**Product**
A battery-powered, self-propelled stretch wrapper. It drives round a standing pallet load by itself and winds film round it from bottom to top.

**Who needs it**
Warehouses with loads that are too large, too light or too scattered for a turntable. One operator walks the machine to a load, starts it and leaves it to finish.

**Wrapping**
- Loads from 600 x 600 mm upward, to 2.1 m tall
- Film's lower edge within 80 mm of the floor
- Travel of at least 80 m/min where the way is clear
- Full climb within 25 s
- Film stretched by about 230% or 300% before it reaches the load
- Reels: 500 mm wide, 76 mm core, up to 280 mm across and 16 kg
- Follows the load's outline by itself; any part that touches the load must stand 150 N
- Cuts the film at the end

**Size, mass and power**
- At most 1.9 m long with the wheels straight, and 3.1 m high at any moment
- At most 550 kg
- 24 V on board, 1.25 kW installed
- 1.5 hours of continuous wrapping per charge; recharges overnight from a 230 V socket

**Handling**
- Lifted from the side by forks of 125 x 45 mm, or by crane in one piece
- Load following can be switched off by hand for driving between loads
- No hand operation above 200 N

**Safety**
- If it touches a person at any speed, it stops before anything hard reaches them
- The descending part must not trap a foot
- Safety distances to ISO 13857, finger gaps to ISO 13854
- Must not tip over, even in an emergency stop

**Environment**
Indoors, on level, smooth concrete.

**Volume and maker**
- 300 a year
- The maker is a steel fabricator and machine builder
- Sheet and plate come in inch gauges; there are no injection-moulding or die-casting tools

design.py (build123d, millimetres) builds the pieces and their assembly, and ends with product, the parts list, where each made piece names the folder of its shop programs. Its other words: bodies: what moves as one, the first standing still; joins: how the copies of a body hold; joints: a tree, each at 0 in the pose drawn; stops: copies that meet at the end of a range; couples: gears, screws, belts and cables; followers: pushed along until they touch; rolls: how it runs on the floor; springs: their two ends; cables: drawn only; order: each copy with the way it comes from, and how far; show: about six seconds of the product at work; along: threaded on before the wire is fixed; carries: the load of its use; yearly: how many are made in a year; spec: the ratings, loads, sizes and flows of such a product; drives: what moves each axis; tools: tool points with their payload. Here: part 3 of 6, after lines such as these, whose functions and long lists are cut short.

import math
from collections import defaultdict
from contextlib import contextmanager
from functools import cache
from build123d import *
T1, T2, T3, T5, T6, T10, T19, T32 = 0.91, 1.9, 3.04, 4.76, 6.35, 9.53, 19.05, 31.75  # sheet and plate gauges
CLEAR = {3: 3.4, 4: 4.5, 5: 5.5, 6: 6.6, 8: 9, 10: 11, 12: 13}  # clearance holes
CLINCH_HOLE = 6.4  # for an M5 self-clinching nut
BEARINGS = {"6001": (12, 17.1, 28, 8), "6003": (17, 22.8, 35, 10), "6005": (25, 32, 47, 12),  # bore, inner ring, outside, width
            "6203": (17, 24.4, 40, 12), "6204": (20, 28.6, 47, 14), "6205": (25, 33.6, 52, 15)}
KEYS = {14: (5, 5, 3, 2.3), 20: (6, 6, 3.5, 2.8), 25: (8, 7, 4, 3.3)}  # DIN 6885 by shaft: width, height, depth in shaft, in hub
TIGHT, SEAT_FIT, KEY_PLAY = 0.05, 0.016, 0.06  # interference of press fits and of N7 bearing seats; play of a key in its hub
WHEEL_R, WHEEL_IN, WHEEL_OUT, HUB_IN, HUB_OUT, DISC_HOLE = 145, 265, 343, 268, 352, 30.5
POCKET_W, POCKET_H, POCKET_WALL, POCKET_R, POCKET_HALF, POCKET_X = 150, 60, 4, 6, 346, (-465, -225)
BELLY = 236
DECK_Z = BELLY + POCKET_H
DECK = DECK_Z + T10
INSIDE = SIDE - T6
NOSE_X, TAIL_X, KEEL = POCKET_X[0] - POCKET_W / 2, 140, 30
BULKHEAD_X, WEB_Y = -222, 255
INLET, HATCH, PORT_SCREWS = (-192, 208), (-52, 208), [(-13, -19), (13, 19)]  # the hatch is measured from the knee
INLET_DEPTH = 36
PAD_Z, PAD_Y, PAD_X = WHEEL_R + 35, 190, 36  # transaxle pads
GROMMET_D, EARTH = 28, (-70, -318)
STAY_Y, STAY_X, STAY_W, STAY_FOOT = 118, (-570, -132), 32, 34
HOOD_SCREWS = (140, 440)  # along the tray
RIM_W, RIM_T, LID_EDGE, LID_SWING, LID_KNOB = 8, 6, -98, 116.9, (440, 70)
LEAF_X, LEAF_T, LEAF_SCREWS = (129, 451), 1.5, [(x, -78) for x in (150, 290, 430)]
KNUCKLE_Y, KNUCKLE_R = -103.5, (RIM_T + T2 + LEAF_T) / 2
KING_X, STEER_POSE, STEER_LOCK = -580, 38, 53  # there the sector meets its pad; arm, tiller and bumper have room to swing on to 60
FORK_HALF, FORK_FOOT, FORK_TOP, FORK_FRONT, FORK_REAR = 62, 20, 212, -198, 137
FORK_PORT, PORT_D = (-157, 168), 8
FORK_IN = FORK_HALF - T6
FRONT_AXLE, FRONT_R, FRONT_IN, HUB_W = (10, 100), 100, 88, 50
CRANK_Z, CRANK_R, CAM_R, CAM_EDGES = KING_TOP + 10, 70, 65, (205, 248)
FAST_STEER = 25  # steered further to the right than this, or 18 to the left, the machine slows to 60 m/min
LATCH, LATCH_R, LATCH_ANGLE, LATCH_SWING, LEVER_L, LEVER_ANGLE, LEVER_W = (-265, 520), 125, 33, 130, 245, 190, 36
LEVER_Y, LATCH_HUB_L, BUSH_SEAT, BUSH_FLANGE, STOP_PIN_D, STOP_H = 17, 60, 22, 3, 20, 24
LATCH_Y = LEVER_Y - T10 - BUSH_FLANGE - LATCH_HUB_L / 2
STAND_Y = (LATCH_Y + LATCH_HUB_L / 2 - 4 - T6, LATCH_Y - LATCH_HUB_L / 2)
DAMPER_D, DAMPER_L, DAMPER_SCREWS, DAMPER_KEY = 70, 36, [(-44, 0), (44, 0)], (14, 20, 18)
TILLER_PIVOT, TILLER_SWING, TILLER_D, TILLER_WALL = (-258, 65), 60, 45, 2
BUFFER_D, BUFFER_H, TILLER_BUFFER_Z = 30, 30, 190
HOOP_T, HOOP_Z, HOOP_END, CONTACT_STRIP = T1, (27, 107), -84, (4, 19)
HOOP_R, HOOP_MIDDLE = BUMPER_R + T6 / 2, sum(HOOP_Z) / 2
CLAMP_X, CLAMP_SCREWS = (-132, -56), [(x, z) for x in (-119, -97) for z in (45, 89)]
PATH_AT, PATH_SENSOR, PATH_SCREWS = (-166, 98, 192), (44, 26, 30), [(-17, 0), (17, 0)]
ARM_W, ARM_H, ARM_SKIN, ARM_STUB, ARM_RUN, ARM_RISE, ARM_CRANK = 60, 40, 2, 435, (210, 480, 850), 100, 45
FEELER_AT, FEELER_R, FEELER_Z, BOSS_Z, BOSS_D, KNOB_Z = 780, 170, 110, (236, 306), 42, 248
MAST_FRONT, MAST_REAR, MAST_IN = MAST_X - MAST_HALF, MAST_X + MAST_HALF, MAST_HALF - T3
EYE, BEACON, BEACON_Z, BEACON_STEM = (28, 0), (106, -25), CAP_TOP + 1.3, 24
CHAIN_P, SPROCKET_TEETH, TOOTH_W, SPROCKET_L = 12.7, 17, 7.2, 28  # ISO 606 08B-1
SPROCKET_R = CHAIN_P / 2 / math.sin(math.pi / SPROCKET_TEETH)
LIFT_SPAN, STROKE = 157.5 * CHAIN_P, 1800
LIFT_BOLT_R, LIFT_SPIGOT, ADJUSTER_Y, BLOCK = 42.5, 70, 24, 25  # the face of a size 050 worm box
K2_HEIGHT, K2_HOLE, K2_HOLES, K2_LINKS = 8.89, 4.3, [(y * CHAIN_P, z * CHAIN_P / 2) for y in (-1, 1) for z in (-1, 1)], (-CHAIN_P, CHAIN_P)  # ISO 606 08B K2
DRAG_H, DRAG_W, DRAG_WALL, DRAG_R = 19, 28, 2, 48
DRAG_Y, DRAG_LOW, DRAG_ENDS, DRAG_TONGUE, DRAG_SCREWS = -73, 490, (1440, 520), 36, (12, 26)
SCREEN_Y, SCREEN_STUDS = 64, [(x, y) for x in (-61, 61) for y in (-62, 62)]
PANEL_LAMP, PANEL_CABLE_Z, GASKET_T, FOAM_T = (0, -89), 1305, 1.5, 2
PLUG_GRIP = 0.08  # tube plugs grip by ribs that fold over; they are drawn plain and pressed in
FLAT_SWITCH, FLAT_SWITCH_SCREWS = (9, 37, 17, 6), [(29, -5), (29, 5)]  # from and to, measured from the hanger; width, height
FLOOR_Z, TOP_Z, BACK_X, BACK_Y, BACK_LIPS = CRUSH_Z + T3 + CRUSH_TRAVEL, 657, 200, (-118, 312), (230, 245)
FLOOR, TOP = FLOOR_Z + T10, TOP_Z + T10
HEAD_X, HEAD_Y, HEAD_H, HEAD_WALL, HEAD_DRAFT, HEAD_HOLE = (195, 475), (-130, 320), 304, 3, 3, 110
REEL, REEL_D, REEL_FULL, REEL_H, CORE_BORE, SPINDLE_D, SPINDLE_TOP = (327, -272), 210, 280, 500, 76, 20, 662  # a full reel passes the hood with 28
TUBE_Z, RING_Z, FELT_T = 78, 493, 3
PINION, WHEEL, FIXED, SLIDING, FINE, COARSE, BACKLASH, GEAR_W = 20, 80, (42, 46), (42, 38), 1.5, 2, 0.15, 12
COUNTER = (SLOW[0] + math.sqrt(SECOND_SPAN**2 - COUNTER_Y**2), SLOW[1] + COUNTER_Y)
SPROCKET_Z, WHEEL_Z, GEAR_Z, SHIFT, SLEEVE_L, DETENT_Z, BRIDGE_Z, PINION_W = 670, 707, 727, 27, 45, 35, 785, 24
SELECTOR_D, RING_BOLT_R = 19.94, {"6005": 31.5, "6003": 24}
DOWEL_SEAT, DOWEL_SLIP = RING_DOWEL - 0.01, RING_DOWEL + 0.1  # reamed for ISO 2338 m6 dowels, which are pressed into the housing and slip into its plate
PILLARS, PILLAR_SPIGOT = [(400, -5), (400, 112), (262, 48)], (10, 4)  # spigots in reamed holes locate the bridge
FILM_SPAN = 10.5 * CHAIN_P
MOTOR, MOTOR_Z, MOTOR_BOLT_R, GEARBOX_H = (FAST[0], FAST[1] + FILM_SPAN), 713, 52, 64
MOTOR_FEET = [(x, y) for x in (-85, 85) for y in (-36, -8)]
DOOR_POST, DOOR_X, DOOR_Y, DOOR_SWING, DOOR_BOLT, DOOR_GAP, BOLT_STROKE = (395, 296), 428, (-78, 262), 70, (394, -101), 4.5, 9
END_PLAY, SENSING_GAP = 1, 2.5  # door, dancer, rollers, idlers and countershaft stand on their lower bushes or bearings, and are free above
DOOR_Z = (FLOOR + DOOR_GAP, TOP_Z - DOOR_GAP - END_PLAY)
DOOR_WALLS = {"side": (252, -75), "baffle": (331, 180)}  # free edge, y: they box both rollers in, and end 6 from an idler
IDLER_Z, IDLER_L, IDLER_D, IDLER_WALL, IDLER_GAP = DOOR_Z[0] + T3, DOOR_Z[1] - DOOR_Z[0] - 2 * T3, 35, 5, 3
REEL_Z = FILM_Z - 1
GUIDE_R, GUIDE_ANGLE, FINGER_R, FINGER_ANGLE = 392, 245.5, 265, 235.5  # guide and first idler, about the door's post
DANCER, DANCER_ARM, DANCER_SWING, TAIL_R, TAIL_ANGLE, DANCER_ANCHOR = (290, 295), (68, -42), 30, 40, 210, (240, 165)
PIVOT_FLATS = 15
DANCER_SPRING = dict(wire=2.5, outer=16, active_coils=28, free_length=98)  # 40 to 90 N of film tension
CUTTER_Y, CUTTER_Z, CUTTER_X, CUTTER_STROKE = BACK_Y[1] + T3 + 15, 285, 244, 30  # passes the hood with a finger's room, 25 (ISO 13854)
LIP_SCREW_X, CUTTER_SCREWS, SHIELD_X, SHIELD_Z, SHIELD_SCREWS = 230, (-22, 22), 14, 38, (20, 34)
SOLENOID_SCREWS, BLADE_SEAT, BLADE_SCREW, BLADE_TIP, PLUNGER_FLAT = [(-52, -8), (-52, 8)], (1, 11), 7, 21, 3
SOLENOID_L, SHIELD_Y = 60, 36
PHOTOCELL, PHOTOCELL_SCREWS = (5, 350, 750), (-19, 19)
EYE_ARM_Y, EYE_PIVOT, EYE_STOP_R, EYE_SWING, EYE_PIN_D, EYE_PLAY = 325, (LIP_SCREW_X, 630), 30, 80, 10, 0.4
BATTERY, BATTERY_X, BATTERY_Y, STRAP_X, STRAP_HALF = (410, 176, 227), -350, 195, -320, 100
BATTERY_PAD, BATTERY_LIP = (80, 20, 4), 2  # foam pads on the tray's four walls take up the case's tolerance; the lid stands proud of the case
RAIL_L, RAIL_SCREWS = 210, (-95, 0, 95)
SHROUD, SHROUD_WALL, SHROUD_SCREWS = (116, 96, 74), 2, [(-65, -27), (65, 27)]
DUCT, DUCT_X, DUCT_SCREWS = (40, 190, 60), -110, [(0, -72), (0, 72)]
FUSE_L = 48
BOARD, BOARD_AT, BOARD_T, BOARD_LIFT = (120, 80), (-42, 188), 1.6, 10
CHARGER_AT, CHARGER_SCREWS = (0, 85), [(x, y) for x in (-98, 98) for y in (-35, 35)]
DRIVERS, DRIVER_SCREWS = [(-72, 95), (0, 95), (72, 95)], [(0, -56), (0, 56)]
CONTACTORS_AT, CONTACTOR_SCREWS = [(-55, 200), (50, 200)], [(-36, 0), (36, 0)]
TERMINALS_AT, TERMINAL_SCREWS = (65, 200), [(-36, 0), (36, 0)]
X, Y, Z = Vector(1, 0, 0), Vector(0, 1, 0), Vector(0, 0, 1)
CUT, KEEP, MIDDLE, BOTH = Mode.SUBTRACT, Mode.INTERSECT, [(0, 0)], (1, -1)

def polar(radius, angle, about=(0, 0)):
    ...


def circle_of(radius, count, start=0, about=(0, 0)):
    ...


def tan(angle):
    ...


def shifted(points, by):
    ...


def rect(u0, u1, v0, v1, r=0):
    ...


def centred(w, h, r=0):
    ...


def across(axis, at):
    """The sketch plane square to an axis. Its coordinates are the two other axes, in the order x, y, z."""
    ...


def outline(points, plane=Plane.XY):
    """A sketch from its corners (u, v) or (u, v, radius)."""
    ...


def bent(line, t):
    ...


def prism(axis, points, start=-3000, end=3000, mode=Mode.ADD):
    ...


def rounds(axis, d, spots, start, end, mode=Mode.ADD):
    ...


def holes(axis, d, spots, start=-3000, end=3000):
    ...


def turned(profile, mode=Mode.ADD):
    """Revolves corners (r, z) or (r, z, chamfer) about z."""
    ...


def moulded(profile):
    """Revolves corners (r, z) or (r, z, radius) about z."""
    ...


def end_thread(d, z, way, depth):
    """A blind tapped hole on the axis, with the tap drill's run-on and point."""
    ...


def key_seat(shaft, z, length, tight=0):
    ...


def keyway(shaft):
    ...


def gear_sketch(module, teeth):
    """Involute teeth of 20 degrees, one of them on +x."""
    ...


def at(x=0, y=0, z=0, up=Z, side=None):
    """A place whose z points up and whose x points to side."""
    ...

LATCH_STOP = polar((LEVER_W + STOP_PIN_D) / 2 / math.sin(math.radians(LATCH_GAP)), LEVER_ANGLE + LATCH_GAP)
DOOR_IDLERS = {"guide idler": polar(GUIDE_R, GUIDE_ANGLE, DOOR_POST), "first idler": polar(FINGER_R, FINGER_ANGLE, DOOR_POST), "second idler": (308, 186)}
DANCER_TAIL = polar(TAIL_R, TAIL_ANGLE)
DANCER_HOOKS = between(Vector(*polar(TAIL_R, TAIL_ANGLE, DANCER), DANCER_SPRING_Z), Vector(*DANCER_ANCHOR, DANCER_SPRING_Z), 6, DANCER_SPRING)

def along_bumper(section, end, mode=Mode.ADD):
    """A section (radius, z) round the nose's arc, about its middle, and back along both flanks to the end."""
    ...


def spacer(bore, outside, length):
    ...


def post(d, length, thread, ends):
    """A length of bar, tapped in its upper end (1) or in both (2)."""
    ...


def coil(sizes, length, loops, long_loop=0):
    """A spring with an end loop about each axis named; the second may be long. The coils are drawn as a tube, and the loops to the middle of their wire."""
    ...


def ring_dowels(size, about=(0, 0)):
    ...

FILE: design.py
# module, teeth, face, bore, hub diameter, length over the hub
GEARS = {"pinion": (FINE, PINION, PINION_W, 14, 0, PINION_W), "wheel": (FINE, WHEEL, 14, 20, 36, GEAR_Z - WHEEL_Z),
         "fixed 42": (COARSE, FIXED[0], GEAR_W, 20, 0, GEAR_W), "fixed 46": (COARSE, FIXED[1], GEAR_W - 1, 20, 38, GEAR_W + 1 + SHIFT + END_PLAY),
         "sliding 42": (COARSE, SLIDING[0], GEAR_W + 1, 20, 40 + 2 * TIGHT, SLEEVE_L), "sliding 38": (COARSE, SLIDING[1], GEAR_W, 40, 0, GEAR_W)}


def gear_blank(name, grinding=0):
    module, teeth, face, bore, hub, length = GEARS[name]
    tip, bore = module * (teeth + 2) / 2, bore - grinding
    with BuildPart() as blank:
        turned([(bore / 2, 0, 0.5), (tip, 0, 0.8), (tip, face, 0.8), *([(hub / 2, face), (hub / 2, length, 1)] if hub else []), (bore / 2, length, 0.5)])
    return blank.part


def gear(name, set_screw=None):
    module, teeth, _, bore, _, length = GEARS[name]
    with BuildPart() as wheel:
        add(gear_blank(name))
        extrude(gear_sketch(module, teeth), length, dir=Z, mode=KEEP)
        if bore in KEYS:
            keyway(bore)
        if set_screw:
            holes("x", set_screw[0], [(0, set_screw[1])], -30, 0)
    return wheel.part


def make_pinion():
    return gear("pinion")


def make_reduction_gear():
    return gear("wheel")


def make_fixed_gear_42():
    return gear("fixed 42")


def make_fixed_gear_46():
    return gear("fixed 46", (6, SHIFT))


def make_sliding_gear_42():
    return gear("sliding 42", (8, DETENT_Z))


def make_sliding_gear_38():
    return gear("sliding 38")


def make_selector_cup():
    """Slips over the sliding gear's hub; the detent's body pins the two together."""
    low = 2 * GEAR_W + 1
    with BuildPart() as cup:
        turned([(20.1, low, 0.5), (24, low, 0.5), (24, 100, 2), (4, 100), (4, 88), (20.1, 88)])
        holes("x", 8.1, [(0, DETENT_Z)], -30, 0)
    return cup.part


def make_pillar():
    length, r, spigot = BRIDGE_Z - TOP, PILLAR_SPIGOT[0] / 2 - 0.015, PILLAR_SPIGOT[1]
    with BuildPart() as pillar:
        turned([(0, -spigot), (r, -spigot, 0.5), (r, 0), (8, 0, 0.3), (8, length, 0.3), (r, length), (r, length + spigot, 0.5), (0, length + spigot)])
        end_thread(6, -spigot, 1, 18)
        end_thread(6, length + spigot, -1, 18)
    return pillar.part


def make_bridge():
    with BuildPart() as bridge:
        prism("z", [(412, -26, 10), (412, 133, 10), (322, 84, 30), (250, 58, 9), (250, 38, 9), (325, 20, 30)], 0, T6)
        holes("z", PILLAR_SPIGOT[0], PILLARS)
        holes("z", DOWEL_SLIP, ring_dowels("6003", COUNTER))
        holes("z", 28, [COUNTER])
        holes("z", 5, circle_of(RING_BOLT_R["6003"], 3, 0, COUNTER))
    return bridge.part


def make_motor_bracket():
    """About the motor's axis. The slots tension the chain."""
    with BuildPart() as bracket:
        prism("y", bent([(-96, TOP), (-52, TOP), (-52, MOTOR_Z - T6), (52, MOTOR_Z - T6), (52, TOP), (96, TOP)], T6), -50, 7)
        prism("z", [(-41, 7), (41, 7), (41, 16), (46, 21), (46, 46, 5), (-46, 46, 5), (-46, 21), (-41, 16)], MOTOR_Z - T6, MOTOR_Z)
        holes("z", 36.4, MIDDLE)
        holes("z", 6, circle_of(MOTOR_BOLT_R, 4, 45))
        for foot in MOTOR_FEET:
            prism("z", shifted(centred(CLEAR[6], 14, CLEAR[6] / 2), foot), mode=CUT)
    return bracket.part


def make_door_post():
    return post(16, TOP_Z - FLOOR, 8, 2)


def make_door_bush():
    with BuildPart() as bush:
        turned([(8.1, -T3), (10 + TIGHT / 2, -T3, 0.5), (10 + TIGHT / 2, 0), (13, 0), (13, DOOR_GAP - 0.1), (8.1, DOOR_GAP - 0.1)])
    return bush.part


def make_door():
    """Its panel covers both rollers. The flanges' fingers carry three idlers, and an ear outside the side wall takes the bolts."""
    (low, top), (left, right) = DOOR_Z, DOOR_Y
    (bx, by), ear = DOOR_IDLERS["second idler"], DOOR_BOLT[1] - 20
    crook = lambda radius, angle, *corners: [(*polar(radius + out, angle + turn, DOOR_POST), r) for out, turn, r in corners]
    outer = crook(GUIDE_R, GUIDE_ANGLE, (24, 10, 150), (14, -1.9, 12), (-14, -1.9, 12), (-16, 10, 150))
    inner = crook(FINGER_R, FINGER_ANGLE, (23, 13, 150), (14, -3, 12), (-14, -3, 12), (-7, 11, 150))
    fingers = [(440, left), (414, left, 3), (414, ear, 6), *outer, (365, -62, 20), (365, 14, 15), *inner, (356, 48, 10), (356, by - 13, 10), (bx - 13, by - 13, 12),
               (bx - 13, by + 13, 12), (379, by + 13, 15), (379, DOOR_POST[1] + 17, 15), (414, DOOR_POST[1] + 17, 15), (414, right, 3), (440, right)]
    with BuildPart() as door:
        prism("y", bent([(BACK_X, low), (DOOR_X, low), (DOOR_X, top), (BACK_X, top)], T3), -200, 330)
        prism("z", fingers, mode=KEEP)
        for y in range(left + 26, right - 20, 18):  # sight slots, too narrow for a finger
            for z in (95, 350):
                prism("x", rect(y - 4, y + 4, z, z + 220, 4), mode=CUT)
        holes("z", CLEAR[6], DOOR_IDLERS.values())
        holes("z", 20, [DOOR_POST])
        holes("z", CLEAR[12], [DOOR_BOLT])
    return door.part


def door_wall(name):
    edge, panel, low, top = DOOR_WALLS[name][0], DOOR_X - T3, IDLER_Z, IDLER_Z + IDLER_L
    with BuildPart() as wall:
        prism("y", [(edge, low), (panel, low, 6), (panel, top, 6), (edge, top)], 0, T2)
    return wall.part


def make_door_side():
    return door_wall("side")


def make_door_baffle():
    return door_wall("baffle")


def make_bolt_pad():
    with BuildPart() as pad:
        prism("z", centred(36, 36, 4), -T10, 0)
        holes("z", 12, MIDDLE)
    return pad.part


def make_idler_shaft():
    return post(12, IDLER_L, 6, 2)


def make_idler_tube():
    _, _, outer, width = BEARINGS["6001"]
    low, top, seat, bore = IDLER_GAP, IDLER_L - IDLER_GAP - END_PLAY, (outer - SEAT_FIT) / 2, IDLER_D / 2 - IDLER_WALL
    with BuildPart() as tube:
        turned([(seat, low, 0.5), (IDLER_D / 2, low, 0.5), (IDLER_D / 2, top, 0.5), (seat, top, 0.5), (seat, top - width), (bore, top - width), (bore, low + width), (seat, low + width)])
    return tube.part


def make_idler_spacer():
    return spacer(12.2, 16, IDLER_GAP)

def make_dancer_arm():
    """The tail takes the spring; the flag's curved edge uncovers the sensor bit by bit."""
    with BuildPart() as arm:
        prism("z", [(-2, 15, 25), (-50, -16, 8), (-38, -34, 8), (0, -14, 20), (68, -59, 12), (87, -44, 10), (86, -4, 60), (75, 22, 6)], 0, T3)
        holes("z", CLEAR[6], [(0, 0), DANCER_ARM])
        holes("z", 6, [DANCER_TAIL])
    return arm.part


def make_dancer_pivot():
    collar = DOOR_GAP - 1.1
    with BuildPart() as pivot:
        turned([(0, -14), (3, -14, 0.7), (3, -2), (2.3, -2), (2.3, 0), (9, 0), (9, collar), (6, collar), (6, 13, 0.8), (0, 13)])
        for s in BOTH:  # spanner flats
            prism("z", rect(s * PIVOT_FLATS / 2, s * 12, -12, 12), mode=CUT)
    return pivot.part


def make_spindle_boss():
    with BuildPart() as boss:
        turned([(8, -T10), (15, -T10, 1), (15, 0), (20, 0), (20, 30, 1), (8, 30)])
    return boss.part


def make_reel_spindle():
    foot = FLOOR + 30
    with BuildPart() as spindle:
        turned([(0, foot - 26), (8, foot - 26, 1.5), (8, foot - 4), (6.6, foot - 4), (6.6, foot), (SPINDLE_D / 2, foot), (SPINDLE_D / 2, SPINDLE_TOP, 3), (0, SPINDLE_TOP)])
    return spindle.part


def make_friction_disc():
    with BuildPart() as disc:
        rounds("z", 110, MIDDLE, 0, FELT_T)
        holes("z", 41, MIDDLE)
    return disc.part


def make_lower_core_ring():
    low, core = FLOOR + FELT_T, CORE_BORE / 2 - 0.2
    with BuildPart() as ring:
        turned([(20.15, low, 0.5), (55, low, 0.5), (55, REEL_Z, 0.5), (core, REEL_Z), (core, TUBE_Z + 25, 5), (15 - TIGHT, TUBE_Z + 25, 0.5), (15 - TIGHT, TUBE_Z), (12, TUBE_Z),
                (12, TUBE_Z - 6), (20.15, TUBE_Z - 6)])
    return ring.part


def make_upper_core_ring():
    core = CORE_BORE / 2 - 0.2
    with BuildPart() as ring:
        turned([(15 - TIGHT, 0, 0.5), (core, 0, 2), (core, 40, 12), (10.15, 40), (10.15, 25), (15 - TIGHT, 25)])
    return ring.part


def make_core_tube():
    with BuildPart() as tube:
        turned([(12, TUBE_Z), (15, TUBE_Z, 1), (15, RING_Z + 25, 1), (12, RING_Z + 25)])
    return tube.part


def make_cutter_bracket():
    """The blade rests behind the slit in its end wall."""
    start, wall = CUTTER_X - SOLENOID_L, CUTTER_X + BLADE_TIP + 1 + T3
    with BuildPart() as bracket:
        prism("z", bent([(start, 0), (wall, 0), (wall, SHIELD_Y - 1)], T3), -40, 40)
        prism("y", [(start, -16, 4), (BACK_X, -16, 8), (215, -31, 6), (300, -31), (300, 31), (215, 31, 6), (BACK_X, 16, 8), (start, 16, 4)], mode=KEEP)
        prism("x", shifted(centred(4, 16, 1.5), (CUTTER_Y - BACK_Y[1] + T1 / 2, 0)), mode=CUT)
        holes("x", CLEAR[10], [(CUTTER_Y - BACK_Y[1], 0)])
        holes("y", CLEAR[5], [(LIP_SCREW_X, z) for z in CUTTER_SCREWS])
        holes("y", CLEAR[4], shifted(SOLENOID_SCREWS, (CUTTER_X, 0)))
    return bracket.part


BLADE_EDGE, BLADE_BEVEL = [(BLADE_TIP, -6), (BLADE_TIP - 12, 6)], 20


def make_blade():
    with BuildPart() as blade:
        prism("z", [(BLADE_SEAT[0], -6), *BLADE_EDGE, (BLADE_SEAT[0], 6)], 0, T1)  # its back bears on the plunger's shoulder
        holes("z", CLEAR[3], [(BLADE_SCREW, 0)])
        edge = Plane(BLADE_EDGE[0], x_dir=(-1, -1, 0), z_dir=(-1, 1, 0))
        extrude(outline([(0, 0), (6, 6 * tan(BLADE_BEVEL)), (0, 3)], edge), 30, both=True, mode=CUT)
    return blade.part


def make_blade_shield():
    """One above the blade and one below it."""
    with BuildPart() as shield:
        prism("x", bent([(0, 44), (0, 0), (SHIELD_Y, 0), (SHIELD_Y, 2 - SHIELD_Z)], T2), -SHIELD_X - 10, SHIELD_X + 10)
        holes("y", CLEAR[5], [(s * SHIELD_X, z) for z in SHIELD_SCREWS for s in BOTH])
    return shield.part


def make_photocell_arm():
    (x, y, z), (px, pz) = PHOTOCELL, EYE_PIVOT
    with BuildPart() as arm:
        prism("x", bent([(y + 14, z), (EYE_ARM_Y, z), (EYE_ARM_Y, 730)], T5), x - 42, x + 46)
        prism("y", [(x - 85, 714), (170, 714, 10), (170, pz - 46, 30), (px + 46, pz - 46, 40), (px + 46, pz + 18, 10), (195, pz + 18, 6), (195, 738, 15), (x - 50, 738, 6)], EYE_ARM_Y, EYE_ARM_Y + T5)
        holes("y", EYE_PIN_D + 0.2, [EYE_PIVOT])
        with BuildSketch(across("y", EYE_ARM_Y + T5)):  # the slot's ends are its stops
            spare = math.degrees(0.3 / EYE_STOP_R)
            SlotArc(Edge.make_three_point_arc(*(polar(EYE_STOP_R, 270 + a, EYE_PIVOT) for a in (spare, EYE_SWING / 2, EYE_SWING - spare))), EYE_PIN_D + 0.6)
        extrude(amount=T5, mode=CUT)
        holes("z", 4, [(x + step, y) for step in PHOTOCELL_SCREWS])
    return arm.part


def make_photocell_pin():
    shoulder = EYE_ARM_Y - EYE_PLAY / 2 - BACK_Y[1]
    end = shoulder + T5 + EYE_PLAY
    with BuildPart() as pin:
        turned([(CLEAR[5] / 2, 0), (9, 0, 0.3), (9, shoulder, 0.3), (EYE_PIN_D / 2, shoulder), (EYE_PIN_D / 2, end, 0.3), (CLEAR[5] / 2, end)])
    return pin.part


def make_dancer_spring():
    return coil(DANCER_SPRING, (DANCER_HOOKS[1] - DANCER_HOOKS[0]).length, "yy")


# ======== Standard parts

HEX_AF = {3: 5.5, 4: 7, 5: 8, 6: 10, 8: 13, 10: 16, 12: 18, 16: 24, 20: 30}


def hexagon(flats):
    return circle_of(flats / math.sqrt(3), 6)


def shank(d, length):
    return [(0, -length), (d / 2, -length, min(0.6, 0.12 * d)), (d / 2, 0)]


def make_cap_screw(d, length):
    head, socket = {3: (5.5, 2.5), 4: (7, 3), 5: (8.5, 4), 6: (10, 5), 8: (13, 6), 10: (16, 8)}[d]
    with BuildPart() as screw:
        turned([*shank(d, length), (head / 2, 0), (head / 2, d, 0.09 * d), (0, d)])
        prism("z", hexagon(socket), 0.45 * d, d, CUT)
    return screw.part


def make_button_screw(d, length):
    head, socket = {4: (7.6, 2.5), 5: (9.5, 3), 6: (10.5, 4), 8: (14, 5)}[d]
    with BuildPart() as screw:
        turned([*shank(d, length), (head / 2, 0), (head / 2, 0.08 * d), (0.45 * head, 0.22 * d), (0.36 * head, 0.42 * d), (0.23 * head, 0.55 * d), (0, 0.55 * d)])
        prism("z", hexagon(socket), 0.15 * d, d, CUT)
    return screw.part


def make_flange_screw():
    """ISO 7380-2 M6x16. Its collar spans a pillar's spigot hole."""
    with BuildPart() as screw:
        add(make_button_screw(6, 16))
        rounds("z", 13.6, MIDDLE, 0, 0.8)
    return screw.part


def make_hex_bolt(d, length):
    with BuildPart() as bolt:
        turned([*shank(d, length), (0, 0)])
        prism("z", hexagon(HEX_AF[d]), 0, {6: 4, 8: 5.3, 10: 6.4}[d])
    return bolt.part


def make_set_screw(d, length):
    """Fitted with thread locker."""
    with BuildPart() as screw:
        turned([*shank(d, length), (0, 0)])
        prism("z", hexagon(d / 2), -2.3, 0, CUT)
    return screw.part


def make_stud(d, length):
    with BuildPart() as stud:
        rounds("z", d, MIDDLE, -length, 0)
    return stud.part


def hex_nut(d, height, collar=0):
    with BuildPart() as nut:
        prism("z", hexagon(HEX_AF[d]), 0, height)
        if collar:
            turned([(0, height), (0.47 * HEX_AF[d], height), (0.4 * HEX_AF[d], height + collar), (0, height + collar)])
        holes("z", d, MIDDLE)
    return nut.part


NUT_H = {4: 3.2, 6: 5.2, 8: 6.8, 10: 8.4, 20: 18}


def make_nut(d):
    return hex_nut(d, NUT_H[d])


def make_lock_nut(d):
    return hex_nut(d, NUT_H[d], 0.3 * d)


def make_thin_nut(d):
    return hex_nut(d, d / 2)


def make_clinch_nut(d):
    with BuildPart() as nut:
        turned([(d / 2, -0.9), (CLINCH_HOLE / 2, -0.9), (CLINCH_HOLE / 2, 0), (4.35, 0), (4.35, 2), (d / 2, 2)])
    return nut.part


def plain_ring(bore, outside, height):
    with BuildPart() as ring:
        rounds("z", outside, MIDDLE, 0, height)
        holes("z", bore, MIDDLE)
    return ring.part


def make_washer(d):
    return plain_ring(*{5: (5.3, 10, 1), 6: (6.4, 12, 1.6), 8: (8.4, 16, 1.6), 10: (10.5, 20, 2), 20: (21, 37, 3)}[d])


def make_wide_washer(d=6):
    return plain_ring(*{5: (5.3, 15, 1.2), 6: (6.4, 18, 1.6)}[d])


def make_dowel(d, length):
    with BuildPart() as dowel:
        turned([(0, 0), (d / 2, 0, 0.1 * d), (d / 2, length, 0.1 * d), (0, length)])
    return dowel.part


def make_inner_ring(size):
    bore, ring, _, width = BEARINGS[size]
    return plain_ring(bore, ring, width)


def make_outer_ring(size):
    _, ring, outside, width = BEARINGS[size]
    return plain_ring(ring + 0.1, outside, width)


def make_key(shaft, length):
    """As it lies in a shaft along z."""
    width, height, depth, _ = KEYS[shaft]
    with BuildPart() as key:
        prism("x", centred(width, length, width / 2), shaft / 2 - depth, shaft / 2 - depth + height)
    return key.part


def make_spring_pin():
    return plain_ring(3.6, 6, 40)


def flanged_bush(bore, outside, length, flange, thick):
    with BuildPart() as bush:
        turned([(bore / 2, -length), (outside / 2, -length, 0.3), (outside / 2, 0), (flange / 2, 0), (flange / 2, thick), (bore / 2, thick)])
    return bush.part


def make_bronze_bush():
    return flanged_bush(16, BUSH_SEAT, 16, 28, 2.8)


def make_polymer_bush():
    return flanged_bush(12.2, 14, 6, 20, 1)


def make_grommet():
    """It snaps in behind a second lip; drawn with one, and pressed in."""
    return flanged_bush(23, GROMMET_D, 10, 33, 2)


def make_small_grommet():
    return flanged_bush(4.5, PORT_D, T6, 12, 1.5)


def make_set_collar():
    with BuildPart() as collar:
        turned([(10, 0), (16, 0, 0.5), (16, 14, 0.5), (10, 14)])
        holes("x", 6, [(0, 7)], 0, 20)
    return collar.part


def make_board_spacer():
    with BuildPart() as pillar:
        prism("z", hexagon(5.5), 0, BOARD_LIFT)
        rounds("z", 3, MIDDLE, -5, 0)
        holes("z", 3, MIDDLE, 3, BOARD_LIFT)
    return pillar.part


# ======== Bought units

def make_transaxle():
    """About the middle of the axle: differential case, axle tubes with their pads, motor, brake and its release lever."""
    motor = [(-128, -12)]
    with BuildPart() as case:
        prism("y", [(75, -75, 70), (75, 75, 70), (-190, 50, 58), (-190, -75, 58)], -42, 42)
        rounds("y", 56, MIDDLE, 5 - WHEEL_IN, WHEEL_IN - 5)
        for s in BOTH:
            prism("z", rect(-52, 52, s * PAD_Y - 25, s * PAD_Y + 25, 8), 21, PAD_Z - WHEEL_R)
            holes("z", CLEAR[10], [(k * PAD_X, s * PAD_Y) for k in BOTH])
            holes("z", 27, [(k * PAD_X, s * PAD_Y) for k in BOTH], -40, 21)
            holes("y", 25.1, MIDDLE, *sorted((s * 200, s * 300)))
        rounds("y", 108, motor, 42, 192)
        rounds("y", 88, motor, 192, 236)
        prism("y", [(-128, -52), (-128, -62), (178, -62), (178, -52)], 205, 217)
    return case.part


def make_half_shaft():
    with BuildPart() as shaft:
        turned([(0, 200.1), (12.5, 200.1), (12.5, WHEEL_IN - 4.9), (17, WHEEL_IN - 4.9), (17, HUB_IN), (12.5, HUB_IN), (12.5, HUB_OUT - 1, 1), (0, HUB_OUT - 1)])
        holes("z", 8, MIDDLE, HUB_OUT - 23, HUB_OUT)
        key_seat(25, HUB_IN + 32, 50)
    return shaft.part


def make_rear_wheel():
    with BuildPart() as wheel:
        moulded([(12.5, HUB_IN), (30, HUB_IN), (30, 295, 6), (100, 295, 6), (104, WHEEL_IN), (WHEEL_R, WHEEL_IN, 10), (WHEEL_R, WHEEL_OUT, 10), (104, WHEEL_OUT),
                 (100, 312, 6), (30, 312, 6), (30, HUB_OUT), (12.5, HUB_OUT)])
        keyway(25)
    return wheel.part


def hub_bore():
    """Two 6204 seats with a shoulder between them."""
    _, _, outer, width = BEARINGS["6204"]
    seat = (outer - SEAT_FIT) / 2
    return [(seat, HUB_W), (seat, HUB_W - width), (20, HUB_W - width), (20, width), (seat, width), (seat, 0)]


def make_front_wheel():
    with BuildPart() as wheel:
        moulded([*hub_bore(), (32, 0), (32, 17, 5), (74, 17, 5), (78, 0), (FRONT_R, 0, 10), (FRONT_R, HUB_W, 10), (78, HUB_W), (74, HUB_W - 17, 5), (32, HUB_W - 17, 5), (32, HUB_W)])
    return wheel.part


def make_feeler_rim():
    with BuildPart() as rim:
        moulded([*hub_bore(), (28, 0), (28, 18), (76, 18, 8), (80, -12, 4), (94, -14), (94, -11), (84, -9), (84, 49), (94, 51), (94, 54), (80, 52, 4), (76, 22, 8), (28, 22), (28, HUB_W)])
    return rim.part


def make_feeler_tyre():
    with BuildPart() as tyre:
        moulded([(84, -9), (94, -11), (112, -25, 25), (FEELER_R, -25, 32), (FEELER_R, 65, 32), (112, 65, 25), (94, 51), (84, 49)])
        for z, depth in ((-7, 7), (11, 4), (29, 4), (47, 7)):  # ribbed tread
            turned([p[:2] for p in rect(FEELER_R - depth, FEELER_R + 1, z - 2, z + 2)], CUT)
    return tyre.part


def make_clamp_knob():
    """From the tip of its M8 screw."""
    with BuildPart() as knob:
        moulded([(0, 0), (4, 0), (4, 14), (8, 14), (8, 22), (13, 24, 1), (13, 36, 3), (0, 36)])
        holes("z", 7, circle_of(14.5, 6), 20, 40)
    return knob.part


def make_arm_plug():
    with BuildPart() as plug:
        prism("x", centred(ARM_W, ARM_H, 2 * ARM_SKIN), 0, 5)
        fillet(plug.edges().group_by(Axis.X)[-1], 3)
        prism("x", centred(ARM_W - 2 * ARM_SKIN + PLUG_GRIP, ARM_H - 2 * ARM_SKIN + PLUG_GRIP, ARM_SKIN), -20, 0)
    return plug.part


def make_tiller_plug(hole=0):
    shank, head = (TILLER_D + PLUG_GRIP) / 2 - TILLER_WALL, TILLER_D / 2 - 0.3
    with BuildPart() as plug:
        moulded([(hole / 2, 0), (15, 0), (15, -16), (shank, -16), (shank, 0), (head, 0), (head, 8, 3), (hole / 2, 8)])
    return plug.part


def make_head_plug():
    r = HEAD_HOLE / 2
    with BuildPart() as plug:
        moulded([(0, 0), (r - 3, 0), (r - 3, -9), (r, -9, 1), (r, 0), (r + 14, 0), (r + 14, 2.5, 2), (0, 2.5)])
    return plug.part


def make_tiller_button():
    with BuildPart() as button:
        moulded([(0, -16), (6, -16), (6, 0), (8.5, 0), (8.5, 3, 1), (5.5, 3), (5.5, 6, 2), (0, 6)])
    return button.part


def make_buffer():
    with BuildPart() as buffer:
        moulded([(0, -9), (4, -9), (4, 0), (BUFFER_D / 2, 0), (BUFFER_D / 2, BUFFER_H, 3), (0, BUFFER_H)])
    return buffer.part


def make_proximity_switch():
    """Its sensing face is z = 0."""
    with BuildPart() as switch:
        turned([(0, 0), (6, 0, 0.5), (6, 42), (4, 42), (4, 48), (0, 48)])
    return switch.part


def make_plate_switch():
    """About its hanger's axis; it senses upward."""
    start, end, width, height = FLAT_SWITCH
    with BuildPart() as switch:
        prism("z", rect(start, end, -width / 2, width / 2, 2), 0, height)
        holes("z", CLEAR[3], FLAT_SWITCH_SCREWS)
        holes("z", 6, FLAT_SWITCH_SCREWS, 3, height)
    return switch.part


def make_contact_strip():
    thick, height = CONTACT_STRIP
    with BuildPart() as strip:
        along_bumper(shifted(rect(0, thick, -height / 2, height / 2), (HOOP_R + HOOP_T, HOOP_MIDDLE)), CLAMP_X[0])
    return strip.part


def make_path_sensor():
    """It looks along z."""
    width, height, depth = PATH_SENSOR
    with BuildPart() as sensor:
        prism("z", centred(width, height, 4), 0, depth)
        prism("z", centred(12, 20, 5), depth - 1, depth, CUT)
        holes("z", CLEAR[4], PATH_SCREWS)
    return sensor.part


def hinge_leaf(edge, low, first):
    """A leaf of the lid's hinge, from its axis to its edge, with every other knuckle of seven. The pin isn't drawn."""
    pitch = (LEAF_X[1] - LEAF_X[0]) / 7
    prism("z", rect(*LEAF_X, KNUCKLE_Y, edge), low, low + LEAF_T)
    rounds("x", 2 * KNUCKLE_R - 0.2, [(KNUCKLE_Y, KNUCKLE_R)], *LEAF_X)
    for k in range(first, 7, 2):
        holes("x", 2 * KNUCKLE_R + 0.6, [(KNUCKLE_Y, KNUCKLE_R)], LEAF_X[0] + k * pitch - 0.05, LEAF_X[0] + (k + 1) * pitch + 0.05)


def make_fixed_leaf():
    with BuildPart() as leaf:
        hinge_leaf(-STAY_Y - 9, 0, 1)
        holes("z", CLEAR[6], [(x, -STAY_Y) for x in HOOD_SCREWS])
    return leaf.part


def make_lid_leaf():
    with BuildPart() as leaf:
        hinge_leaf(LEAF_SCREWS[0][1] + 8, RIM_T + T2, 0)
        holes("z", CLEAR[4], LEAF_SCREWS)
    return leaf.part


def make_lid_knob():
    with BuildPart() as knob:
        moulded([(0, 9), (2, 9), (2, 0), (6, 0), (6, 10), (11, 13, 1), (11, 20, 4), (0, 20)])
    return knob.part


def make_latch_grip():
    with BuildPart() as grip:
        moulded([(0, -9), (5, -9), (5, 0), (11, 0), (13, 12), (13, 90, 8), (0, 90)])
    return grip.part


def make_damper_case():
    with BuildPart() as case:
        prism("z", centred(104, 30, 12), 0, 6)
        rounds("z", DAMPER_D, MIDDLE, 0, DAMPER_L - 2)
        holes("z", 34, MIDDLE, 0, BUSH_FLANGE + 1)
        holes("z", 26.1, MIDDLE)
        holes("z", CLEAR[6], DAMPER_SCREWS)
    return case.part


def make_damper_rotor():
    with BuildPart() as rotor:
        rounds("z", 26, MIDDLE, BUSH_FLANGE, DAMPER_L)
        holes("z", DAMPER_KEY[0], MIDDLE)
        keyway(DAMPER_KEY[0])
    return rotor.part


def chain_tongue(x, z):
    """The flat end of the energy chain that is screwed down."""
    prism("x", rect(-DRAG_W / 2, DRAG_W / 2, z, z + DRAG_TONGUE), x, x + DRAG_WALL)
    holes("x", CLEAR[4], [(0, z + step) for step in DRAG_SCREWS], x, x + DRAG_WALL)


def make_energy_chain():
    """About the middle of its bend. Its links are drawn as one duct."""
    fixed, moving = (z - DRAG_LOW for z in DRAG_ENDS)
    with BuildPart() as duct:
        for wall, mode in ((0, Mode.ADD), (DRAG_WALL, CUT)):
            outer, inner = DRAG_R + DRAG_H / 2 - wall, DRAG_R - DRAG_H / 2 + wall
            loop = [(-outer, fixed), (-outer, -outer, outer), (outer, -outer, outer), (outer, moving), (inner, moving), (inner, -inner, inner), (-inner, -inner, inner), (-inner, fixed)]
            prism("y", loop, wall - DRAG_W / 2, DRAG_W / 2 - wall, mode)
        chain_tongue(-DRAG_R - DRAG_H / 2, fixed)
    return duct.part


def make_energy_chain_end():
    with BuildPart() as end:
        chain_tongue(-DRAG_WALL, 0)
    return end.part


def make_earth_lug():
    with BuildPart() as lug:
        prism("z", rect(-14, 5, -5, 5, 4), 0, 1)
        holes("z", 5.3, MIDDLE)
    return lug.part


def make_charging_inlet():
    with BuildPart() as inlet:
        prism("z", centred(50, 50, 6), 0, 4)
        prism("z", centred(30, 28, 5), 4, 12)
        rounds("z", 27, MIDDLE, -26, 0)
        prism("z", hexagon(17), -INLET_DEPTH, -26)  # the gland of its closed back
        holes("z", CLEAR[4], PORT_SCREWS)
    return inlet.part


def make_lift_gearmotor():
    """Size 050 worm box, flanged to the right bracket, with its motor upright. About the output axis, in the chain's plane."""
    with BuildPart() as case:
        prism("y", rect(-84, 60, -60, 60, 16), 26, 100)
        rounds("y", 70, MIDDLE, 100, MAST_IN - 12)
        rounds("y", 100, MIDDLE, MAST_IN - 12, MAST_IN)
        rounds("y", LIFT_SPIGOT, MIDDLE, MAST_IN, MAST_IN + 4)
        rounds("z", 64, [(-50, 63)], 60, 72)
        rounds("z", 90, [(-50, 63)], 72, 235)
        holes("y", 8, circle_of(LIFT_BOLT_R, 4, 45), MAST_IN - 12, MAST_IN)
        holes("y", 25.1, MIDDLE, 26, 96)
    return case.part


def make_lift_shaft():
    """From the sprocket's shoulder outward."""
    with BuildPart() as shaft:
        turned([(0, -71.5), (12.5, -71.5), (12.5, 0), (10, 0), (10, SPROCKET_L - 0.5, 0.8), (0, SPROCKET_L - 0.5)])
        holes("z", 8, MIDDLE, 8, SPROCKET_L)
        key_seat(20, SPROCKET_L / 2, 22)
    return shaft.part


def make_film_gearmotor():
    with BuildPart() as case:
        prism("z", centred(90, 90, 7), 0, GEARBOX_H)
        rounds("z", 88, MIDDLE, GEARBOX_H, 210)
        rounds("z", 36, MIDDLE, -4, 0)
        holes("z", CLEAR[6], circle_of(MOTOR_BOLT_R, 4, 45))
        holes("z", 17.1, MIDDLE, -4, 40)
    return case.part


def make_film_shaft():
    """From the sprocket's underside."""
    with BuildPart() as shaft:
        turned([(0, 5), (7, 5, 0.8), (7, SPROCKET_L), (8.5, SPROCKET_L), (8.5, MOTOR_Z - SPROCKET_Z + 39.9), (0, MOTOR_Z - SPROCKET_Z + 39.9)])
        key_seat(14, 17, 18)
    return shaft.part


def sprocket_sketch():
    """A roller's seat lies on +x."""
    step, points = 360 / SPROCKET_TEETH, []
    for k in range(SPROCKET_TEETH):
        points += [polar(36.8, k * step - 8.6), (*polar(SPROCKET_R - 9.6, k * step), 4.35), polar(36.8, k * step + 8.6)]
    return points


def sprocket(bore):
    """The hub's end is z = 0."""
    prism("z", sprocket_sketch(), SPROCKET_L - TOOTH_W, SPROCKET_L)
    rounds("z", 50, MIDDLE, 0, SPROCKET_L - TOOTH_W)
    turned([(0, 0), (bore / 2 + 0.6, 0), (bore / 2, 0.6), (bore / 2, SPROCKET_L), (0, SPROCKET_L)], CUT)
    keyway(bore)


def make_lift_sprocket():
    with BuildPart() as wheel:
        sprocket(20)
    return wheel.part


def make_film_sprocket():
    with BuildPart() as wheel:
        sprocket(14)
        holes("x", 6, [(0, 11)], -30, 0)
    return wheel.part


def make_idler_sprocket():
    with BuildPart() as wheel:
        prism("z", sprocket_sketch(), -TOOTH_W / 2, TOOTH_W / 2)
        rounds("z", 50, MIDDLE, -6, 6)
        holes("z", BEARINGS["6203"][2] - SEAT_FIT, MIDDLE)
    return wheel.part


def chain(span):
    """A closed 08B loop about sprockets at the origin and at y = span. The link plates are drawn as two bands."""
    step, count = 360 / SPROCKET_TEETH, round(span / CHAIN_P + 0.5)
    half = [(SPROCKET_R, k * CHAIN_P) for k in range(count)] + [polar(SPROCKET_R, (k + 0.5) * step, (0, span)) for k in range(SPROCKET_TEETH // 2)]
    with BuildPart() as loop:
        with BuildSketch(across("z", 3.9), across("z", -7)), Locations((0, span / 2)):
            SlotCenterToCenter(span, 2 * SPROCKET_R + 11.8, rotation=90)
            SlotCenterToCenter(span, 2 * SPROCKET_R - 11.8, rotation=90, mode=CUT)
        extrude(amount=3.1)
        rounds("z", 8.5, half + [(-x, span - y) for x, y in half], -3.9, 3.9)
    return loop.part


def make_lift_chain():
    return chain(LIFT_SPAN)


def make_film_chain():
    return chain(FILM_SPAN)


def make_chain_attachment():
    """One K2 outer link. Its wings lie against the anchor at x = 0, and are drawn joined."""
    with BuildPart() as plates:
        prism("x", centred(40, 23, 3), -1.5, 0)
        for s in BOTH:
            prism("y", rect(-K2_HEIGHT - 5.9, -1.5, -11.5, 11.5), *sorted((s * 7.03, s * 8.6)))
        holes("x", K2_HOLE, K2_HOLES)
    return plates.part


def make_lifting_eye():
    with BuildPart() as eye:
        turned([(0, -20), (6, -20, 1), (6, 0), (15, 0), (15, 5), (8, 12), (0, 12)])
        with Locations(at(z=30, up=X)):
            Torus(21, 6)
    return eye.part


def make_beacon():
    with BuildPart() as beacon:
        moulded([(0, -BEACON_STEM), (8, -BEACON_STEM), (8, 0), (33, 0), (33, 20), (30, 22), (25, 68, 20), (0, 68)])
    return beacon.part


def make_beacon_gasket():
    return plain_ring(16.5, 65, GASKET_T)


def make_disc_washer():
    return plain_ring(30.2, 36, GASKET_T)


def make_touchscreen():
    with BuildPart() as screen:
        prism("z", centred(140, 188, 4), 0, 5)
        prism("z", centred(106, 138, 3), -34, 0)
        rounds("z", 4, SCREEN_STUDS, -9, 0)
        prism("z", centred(82, 136), 3, 5, CUT)
        rounds("z", 6, [(0, s * 72) for s in BOTH], 5, 6)  # the bezel's two screw heads
    return screen.part


def make_screen_glass():
    with BuildPart() as glass:
        prism("z", centred(82, 136), 3, 4.5)
    return glass.part


PANEL_STEM = [(0, -42), (10, -42), (10, -16), (11, -16), (11, 0)]


def make_push_button():
    with BuildPart() as button:
        moulded([*PANEL_STEM, (14.5, 0), (14.5, 7, 2), (11.5, 7), (11.5, 9, 1.5), (0, 9)])
    return button.part


def make_power_knob():
    with BuildPart() as knob:
        moulded([*PANEL_STEM, (14.5, 0), (14.5, 10, 2), (0, 10)])
        prism("z", centred(8, 26, 3), 10, 24)
    return knob.part


def make_emergency_stop():
    with BuildPart() as stop:
        moulded([*PANEL_STEM, (14.5, 0), (14.5, 12), (11, 12), (11, 19), (20, 21, 1), (20, 33, 6), (0, 35)])
    return stop.part


def make_stop_legend():
    return plain_ring(22.3, 50, 1)


def make_ring_nut():
    return plain_ring(22, 29, 6)


def make_pilot_lamp():
    with BuildPart() as lamp:
        moulded([(0, -24), (6, -24), (6, 0), (8, 0), (8, 3, 1), (5, 3), (5, 6, 2.5), (0, 6)])
    return lamp.part


def make_pull_knob():
    with BuildPart() as knob:
        moulded([(0, -10), (4, -10), (4, 0), (6, 0), (6, 58), (18, 64, 3), (18, 82, 8), (0, 82)])
    return knob.part


DETENT_R = SELECTOR_D / 2 + 2  # the ball's centre when it sits in a groove


def make_detent_body():
    """From the ball's centre outward."""
    with BuildPart() as body:
        turned([(2.55, -1), (4, -1, 0.5), (4, 15), (0, 15), (0, 3.5), (2.55, 3.5)])
        prism("z", hexagon(4), 12, 15, CUT)
    return body.part


def make_detent_ball():
    with BuildPart() as ball:
        Sphere(2.5)
    return ball.part


def make_door_bolt_body():
    with BuildPart() as body:
        rounds("z", 12, MIDDLE, -12, 0)
        prism("z", hexagon(14), 0, 10)
        holes("z", 6.1, MIDDLE)
    return body.part


def make_door_bolt_pin():
    with BuildPart() as pin:
        moulded([(0, -23), (3, -23, 1), (3, 10), (8, 10), (8, 20), (12.5, 22, 1), (12.5, 30, 4), (0, 30)])
    return pin.part


def make_solenoid():
    with BuildPart() as frame:
        prism("x", centred(30, 30, 2), -SOLENOID_L, 0)
        holes("x", 10.1, MIDDLE, 3 - SOLENOID_L, 0)
        prism("x", rect(PLUNGER_FLAT + 0.05, 6, -6, 6), 3 - SOLENOID_L, 0)
        holes("y", 4, SOLENOID_SCREWS, -15, -8)
    return frame.part


def make_solenoid_plunger():
    with BuildPart() as plunger:
        rounds("x", 10, MIDDLE, 3 - SOLENOID_L, BLADE_SEAT[1])
        prism("y", rect(*BLADE_SEAT, -6, 6), 0, 6, CUT)
        prism("x", rect(PLUNGER_FLAT, 6, -6, 6), mode=CUT)
        holes("y", 3, [(BLADE_SCREW, 0)])
    return plunger.part


def make_photocell():
    with BuildPart() as cell:
        prism("z", centred(50, 22, 3), 0, 30)
        rounds("z", 13, [(6, 0)], 30, 48)
        rounds("y", 14, [(-8, 15), (8, 15)], 11, 13)
        holes("z", CLEAR[4], [(x, 0) for x in PHOTOCELL_SCREWS])
    return cell.part


def make_film():
    return plain_ring(90, REEL_D, REEL_H)


def make_film_core():
    return plain_ring(CORE_BORE, 90, REEL_H + 10)


TERMINAL_X = BATTERY[0] / 2 - 30


def make_battery():
    length, width, height = BATTERY
    with BuildPart() as battery:
        prism("z", centred(length - 2 * BATTERY_LIP, width - 2 * BATTERY_LIP, 6), 0, height - 25)
        fillet(battery.edges().group_by(Axis.Z)[0], 3)
        prism("z", centred(length, width, 8), height - 25, height)
        rounds("z", 20, [(s * TERMINAL_X, 0) for s in BOTH], height, height + 14)
    return battery.part


def make_battery_fuse():
    """About the battery's pole, which it clamps and covers. The lead leaves its far end."""
    with BuildPart() as fuse:
        prism("z", rect(-17, FUSE_L, -17, 17, 8), 0, 28)
        holes("z", 20, MIDDLE, 0, 15)
    return fuse.part


def make_wiring_duct():
    """Its fingers turn in over the leads; they are drawn as plain walls."""
    width, length, height = DUCT
    with BuildPart() as duct:
        prism("y", rect(-width / 2, width / 2, 0, height, 3), -length / 2, length / 2)
        prism("y", rect(1.5 - width / 2, width / 2 - 1.5, 2, height - 1.5, 1.5), mode=CUT)
        prism("y", rect(-6, 6, height / 2, height), mode=CUT)
        holes("z", CLEAR[4], DUCT_SCREWS)
    return duct.part


def make_breaker_shroud():
    """Only the breakers' fronts show. The leads leave by two openings at its rear end."""
    (length, width, height), wall = SHROUD, SHROUD_WALL
    with BuildPart() as shroud:
        prism("z", centred(length, width, 3), 0, height)
        for screw in SHROUD_SCREWS:
            prism("z", shifted(centred(16, 16, 1), screw), 0, 3)
        prism("z", centred(length - 2 * wall, width - 2 * wall, 1), 0, height - wall, CUT)
        prism("z", centred(109, 51), mode=CUT)
        prism("x", rect(-18, 18, 0, 8), mode=CUT)
        for s in BOTH:
            prism("x", rect(s * 22, s * (width / 2 - 3), 50, height - 3, 2), 0, length, CUT)
        holes("z", CLEAR[4], SHROUD_SCREWS)
    return shroud.part


def make_din_rail(length=RAIL_L, screws=RAIL_SCREWS):
    """EN 60715 TH35-7.5."""
    right = [(13.5, 0), (13.5, 6.5), (17.5, 6.5), (17.5, 7.5), (12.5, 7.5), (12.5, 1)]
    with BuildPart() as hat:
        prism("x", right + [(-y, z) for y, z in right[::-1]], -length / 2, length / 2)
        holes("z", CLEAR[4], [(x, 0) for x in screws])
    return hat.part


def rail_unit(width, height):
    """A unit that clips on the 35 mm rail, with a terminal shoulder above and below."""
    half = height / 2
    right = [(17.5, 7.5), (17.5, 6.5), (17, 6.5), (17.5, 4), (half, 4), (half, 52), (half - 16, 52), (half - 16, 74, 2)]
    with BuildPart() as unit:
        prism("x", right + [(-y, *rest) for y, *rest in right[::-1]], -width / 2, width / 2)
        count = round(width / 18) if width < 40 else round(width / 9)
        holes("z", 5, [((k + 0.5) * width / count - width / 2, s * (half - 8)) for k in range(count) for s in BOTH], 46, 52)
    return unit.part


def make_plc():
    return rail_unit(110, 90)


def make_plc_module():
    return rail_unit(45, 90)


def make_main_breaker():
    return rail_unit(36, 82)

def make_branch_breaker():
    return rail_unit(18, 82)


def make_safety_relay():
    return rail_unit(63, 90)


def make_braking_relay():
    return rail_unit(36, 82)


def make_distribution_block():
    return rail_unit(54, 82)


def footed_case(foot, case, height, screws):
    prism("z", centred(*foot, 3), 0, 3)
    prism("z", centred(*case, 3), 3, height)
    holes("z", CLEAR[4], screws)


def make_motor_driver():
    with BuildPart() as driver:
        footed_case((64, 124), (64, 98), 28, DRIVER_SCREWS)
        with Locations((0, 0, 36)), GridLocations(8, 0, 8, 1):
            Box(2, 76, 16)
    return driver.part


def make_charger():
    with BuildPart() as charger:
        footed_case((210, 100), (180, 100), 56, CHARGER_SCREWS)
        with Locations((0, 0, 61)), GridLocations(12, 0, 14, 1):
            Box(3, 90, 10)
    return charger.part


def make_contactor():
    with BuildPart() as contactor:
        footed_case((84, 44), (56, 44), 62, CONTACTOR_SCREWS)
        rounds("z", 12, [(-15, 0), (15, 0)], 62, 76)
    return contactor.part


def make_terminal_strip():
    """Two decks of twelve poles."""
    with BuildPart() as strip:
        footed_case((82, 40), (62, 40), 20, TERMINAL_SCREWS)
        holes("z", 3.5, [(5 * k - 27.5, y) for k in range(12) for y in (-15, -6, 6, 15)], 16, 20)
    return strip.part


# ======== Putting it together. Each copy is listed once, in the order of assembly, with its link and its joins.

places, bodies, joins, steps = defaultdict(list), defaultdict(list), [], [[]]
links = [("chassis", Location())]


@contextmanager
def link(name=None, frame=None):
    """Copies belong to this link, and are placed in this frame."""
    links.append((name or links[-1][0], links[-1][1] * (Location() if frame is None else frame)))
    yield
    links.pop()


def direction(way, frame=None):
    frame = links[-1][1] if frame is None else frame
    return [round(v, 5) for v in (frame * Pos(way)).position - frame.position]


def approach(way, travel=150):
    """A direction that something comes from, or a list of moves from its place outward."""
    return {"path": [direction(move) for move in way]} if isinstance(way, list) else {"from": direction(way), "travel": travel}


@contextmanager
def group(name, way):
    steps.append([])
    yield
    aside = steps.pop()
    steps[-1] += [{"group": name, "steps": aside}, {"put": ["@" + name], **approach(way, 700)}]


def put(piece, *where, way=None, **fast):
    """Adds copies, which come down their own z unless way says otherwise. fast: the kind of join, and to what."""
    for place in where or [Location()]:
        places[piece].append(links[-1][1] * place)
        copy = f"{piece}-{len(places[piece])}"
        bodies[links[-1][0]].append(copy)
        for kind, others in fast.items():
            joins.extend([copy, other, kind] for other in ([others] if isinstance(others, str) else others))
        if way == "with the last":
            steps[-1][-1]["put"].append(copy)
        else:
            how = {"in_place": way} if isinstance(way, str) else approach(Vector(direction(Z, place)) if way is None else way)
            steps[-1].append({"put": [copy], **how})
    return copy


def on(place, spots, z=0):
    return [place * Pos(x, y, z) for x, y in spots]


FLIP = Rot(180, 0, 0)


def bearing(size, place, seat, inner_link):
    """Presses a bearing into its seat, and gives the inner ring. Its shaft's seat, k5 or h6, is drawn at nominal size."""
    put(f"Bearing {size} outer", place, press=seat)
    with link(inner_link):
        return put(f"Bearing {size} inner", place, way="with the last")


def end_screw(place):
    put("End washer", place)
    put("Locking cap screw M8x16", place * Pos(0, 0, T3))


def shell_screws(place, spots, z=0):
    put("Wide washer M6", *on(place, spots, z))
    put("Button screw M6x12", *on(place, spots, z + 1.6))


def free_wheel(name, place, wheel, tyre=None, way=Z):
    """A wheel on two 6204 bearings, slid onto a stub from its end."""
    axle, width = links[-1][0], BEARINGS["6204"][3]
    with link(frame=place):
        with group(name, way), link(name):
            hub = put(wheel, at(z=HUB_W, up=-Z))
            if tyre:
                put(tyre, at(z=HUB_W, up=-Z), way="with the last")
            bearing("6204", at(z=width, up=-Z), hub, axle)
            with link(axle):
                put("Wheel spacer", at(z=width))
            bearing("6204", at(z=HUB_W - width), hub, axle)
        end_screw(at(z=HUB_W))


def bushed_pin(hub, place, fixed_link):
    put("Bronze bush", place * at(z=FORK_IN - 3), place * at(z=3 - FORK_IN, up=-Z), press=hub)
    with link(fixed_link):
        put("Pivot pin", place * at(z=-FORK_IN))


def pin_screws(place):
    put("Locking button screw M8x20", place * at(z=FORK_HALF), place * at(z=-FORK_HALF, up=-Z))


def switch_in_lug(name, place, stand_off, way, nut_way=Z, piece="Proximity switch"):
    """A proximity switch between two nuts, which set its gap; its face stands off from a 6.35 plate."""
    put("Thin nut M12x1", place * at(z=stand_off, up=-Z), way=nut_way)
    with group(name, way):
        put(piece, place)
        put("Thin nut M12x1", place * at(z=stand_off + T6))


def hooked(a, b, post):
    """A spring's place, from its ends and the way its first post points."""
    return Location(Plane(a, x_dir=post.cross(b - a), z_dir=b - a))


# Chassis weldment
deck = put("Deck", at(z=DECK_Z))
pockets = [put("Fork pocket", at(x, 0, BELLY + POCKET_H / 2, side=Y), way=-Z, weld=deck) for x in POCKET_X]
band = put("Nose band", at(z=BELLY), way=-Z, weld=deck)
put("Nose floor", at(z=BELLY), way=-Z, weld=band)
bulkhead = put("Bulkhead", at(BULKHEAD_X), way=-Z, weld=pockets[1])
webs = [put("Web", at(0, y), way=-Z, weld=[deck, bulkhead]) for y in (-WEB_Y, WEB_Y - T6)]
put("Axle bracket", at(0, PAD_Y), at(0, -PAD_Y), way=-Z, weld=deck)
put("Tail plate", at(TAIL_X), way=X, weld=[deck, *webs])
put("Left skirt", way=-Y, weld=[deck, bulkhead])
put("Right skirt", way=Y, weld=[deck, bulkhead])
put("Pocket filler", *[at(sum(POCKET_X) / 2, s * INSIDE, BELLY + POCKET_H / 2, s * Y) for s in BOTH], weld=pockets)
stop_block = put("Stop block", at(KING_X, 0, BELLY), way=-Z, weld=pockets[0])
put("Kerb", at(z=DECK), weld=deck)
put("Corner lug", at(KING_X - CAM_R - 20, 0, DECK), weld=deck)
SPEED_AT = at(KING_X) * Rot(0, 0, CAM_EDGES[1] - FAST_STEER - 180)
put("Speed lug", SPEED_AT * at(-CAM_R - 20, 0, DECK), weld=deck)
with group("latch stand", Z), link(frame=at(LATCH[0], 0, LATCH[1])):
    latch_hub = put("Latch hub", at(0, LATCH_Y, 0, Y))
    stands = [put("Latch stand", at(0, y), way=s * Y, weld=latch_hub) for s, y in zip(BOTH, STAND_Y)]
    put("Stop pin", at(LATCH_STOP[0], STAND_Y[0], LATCH_STOP[1], Y), weld=stands[0])
joins += [[stand, deck, "weld"] for stand in stands]
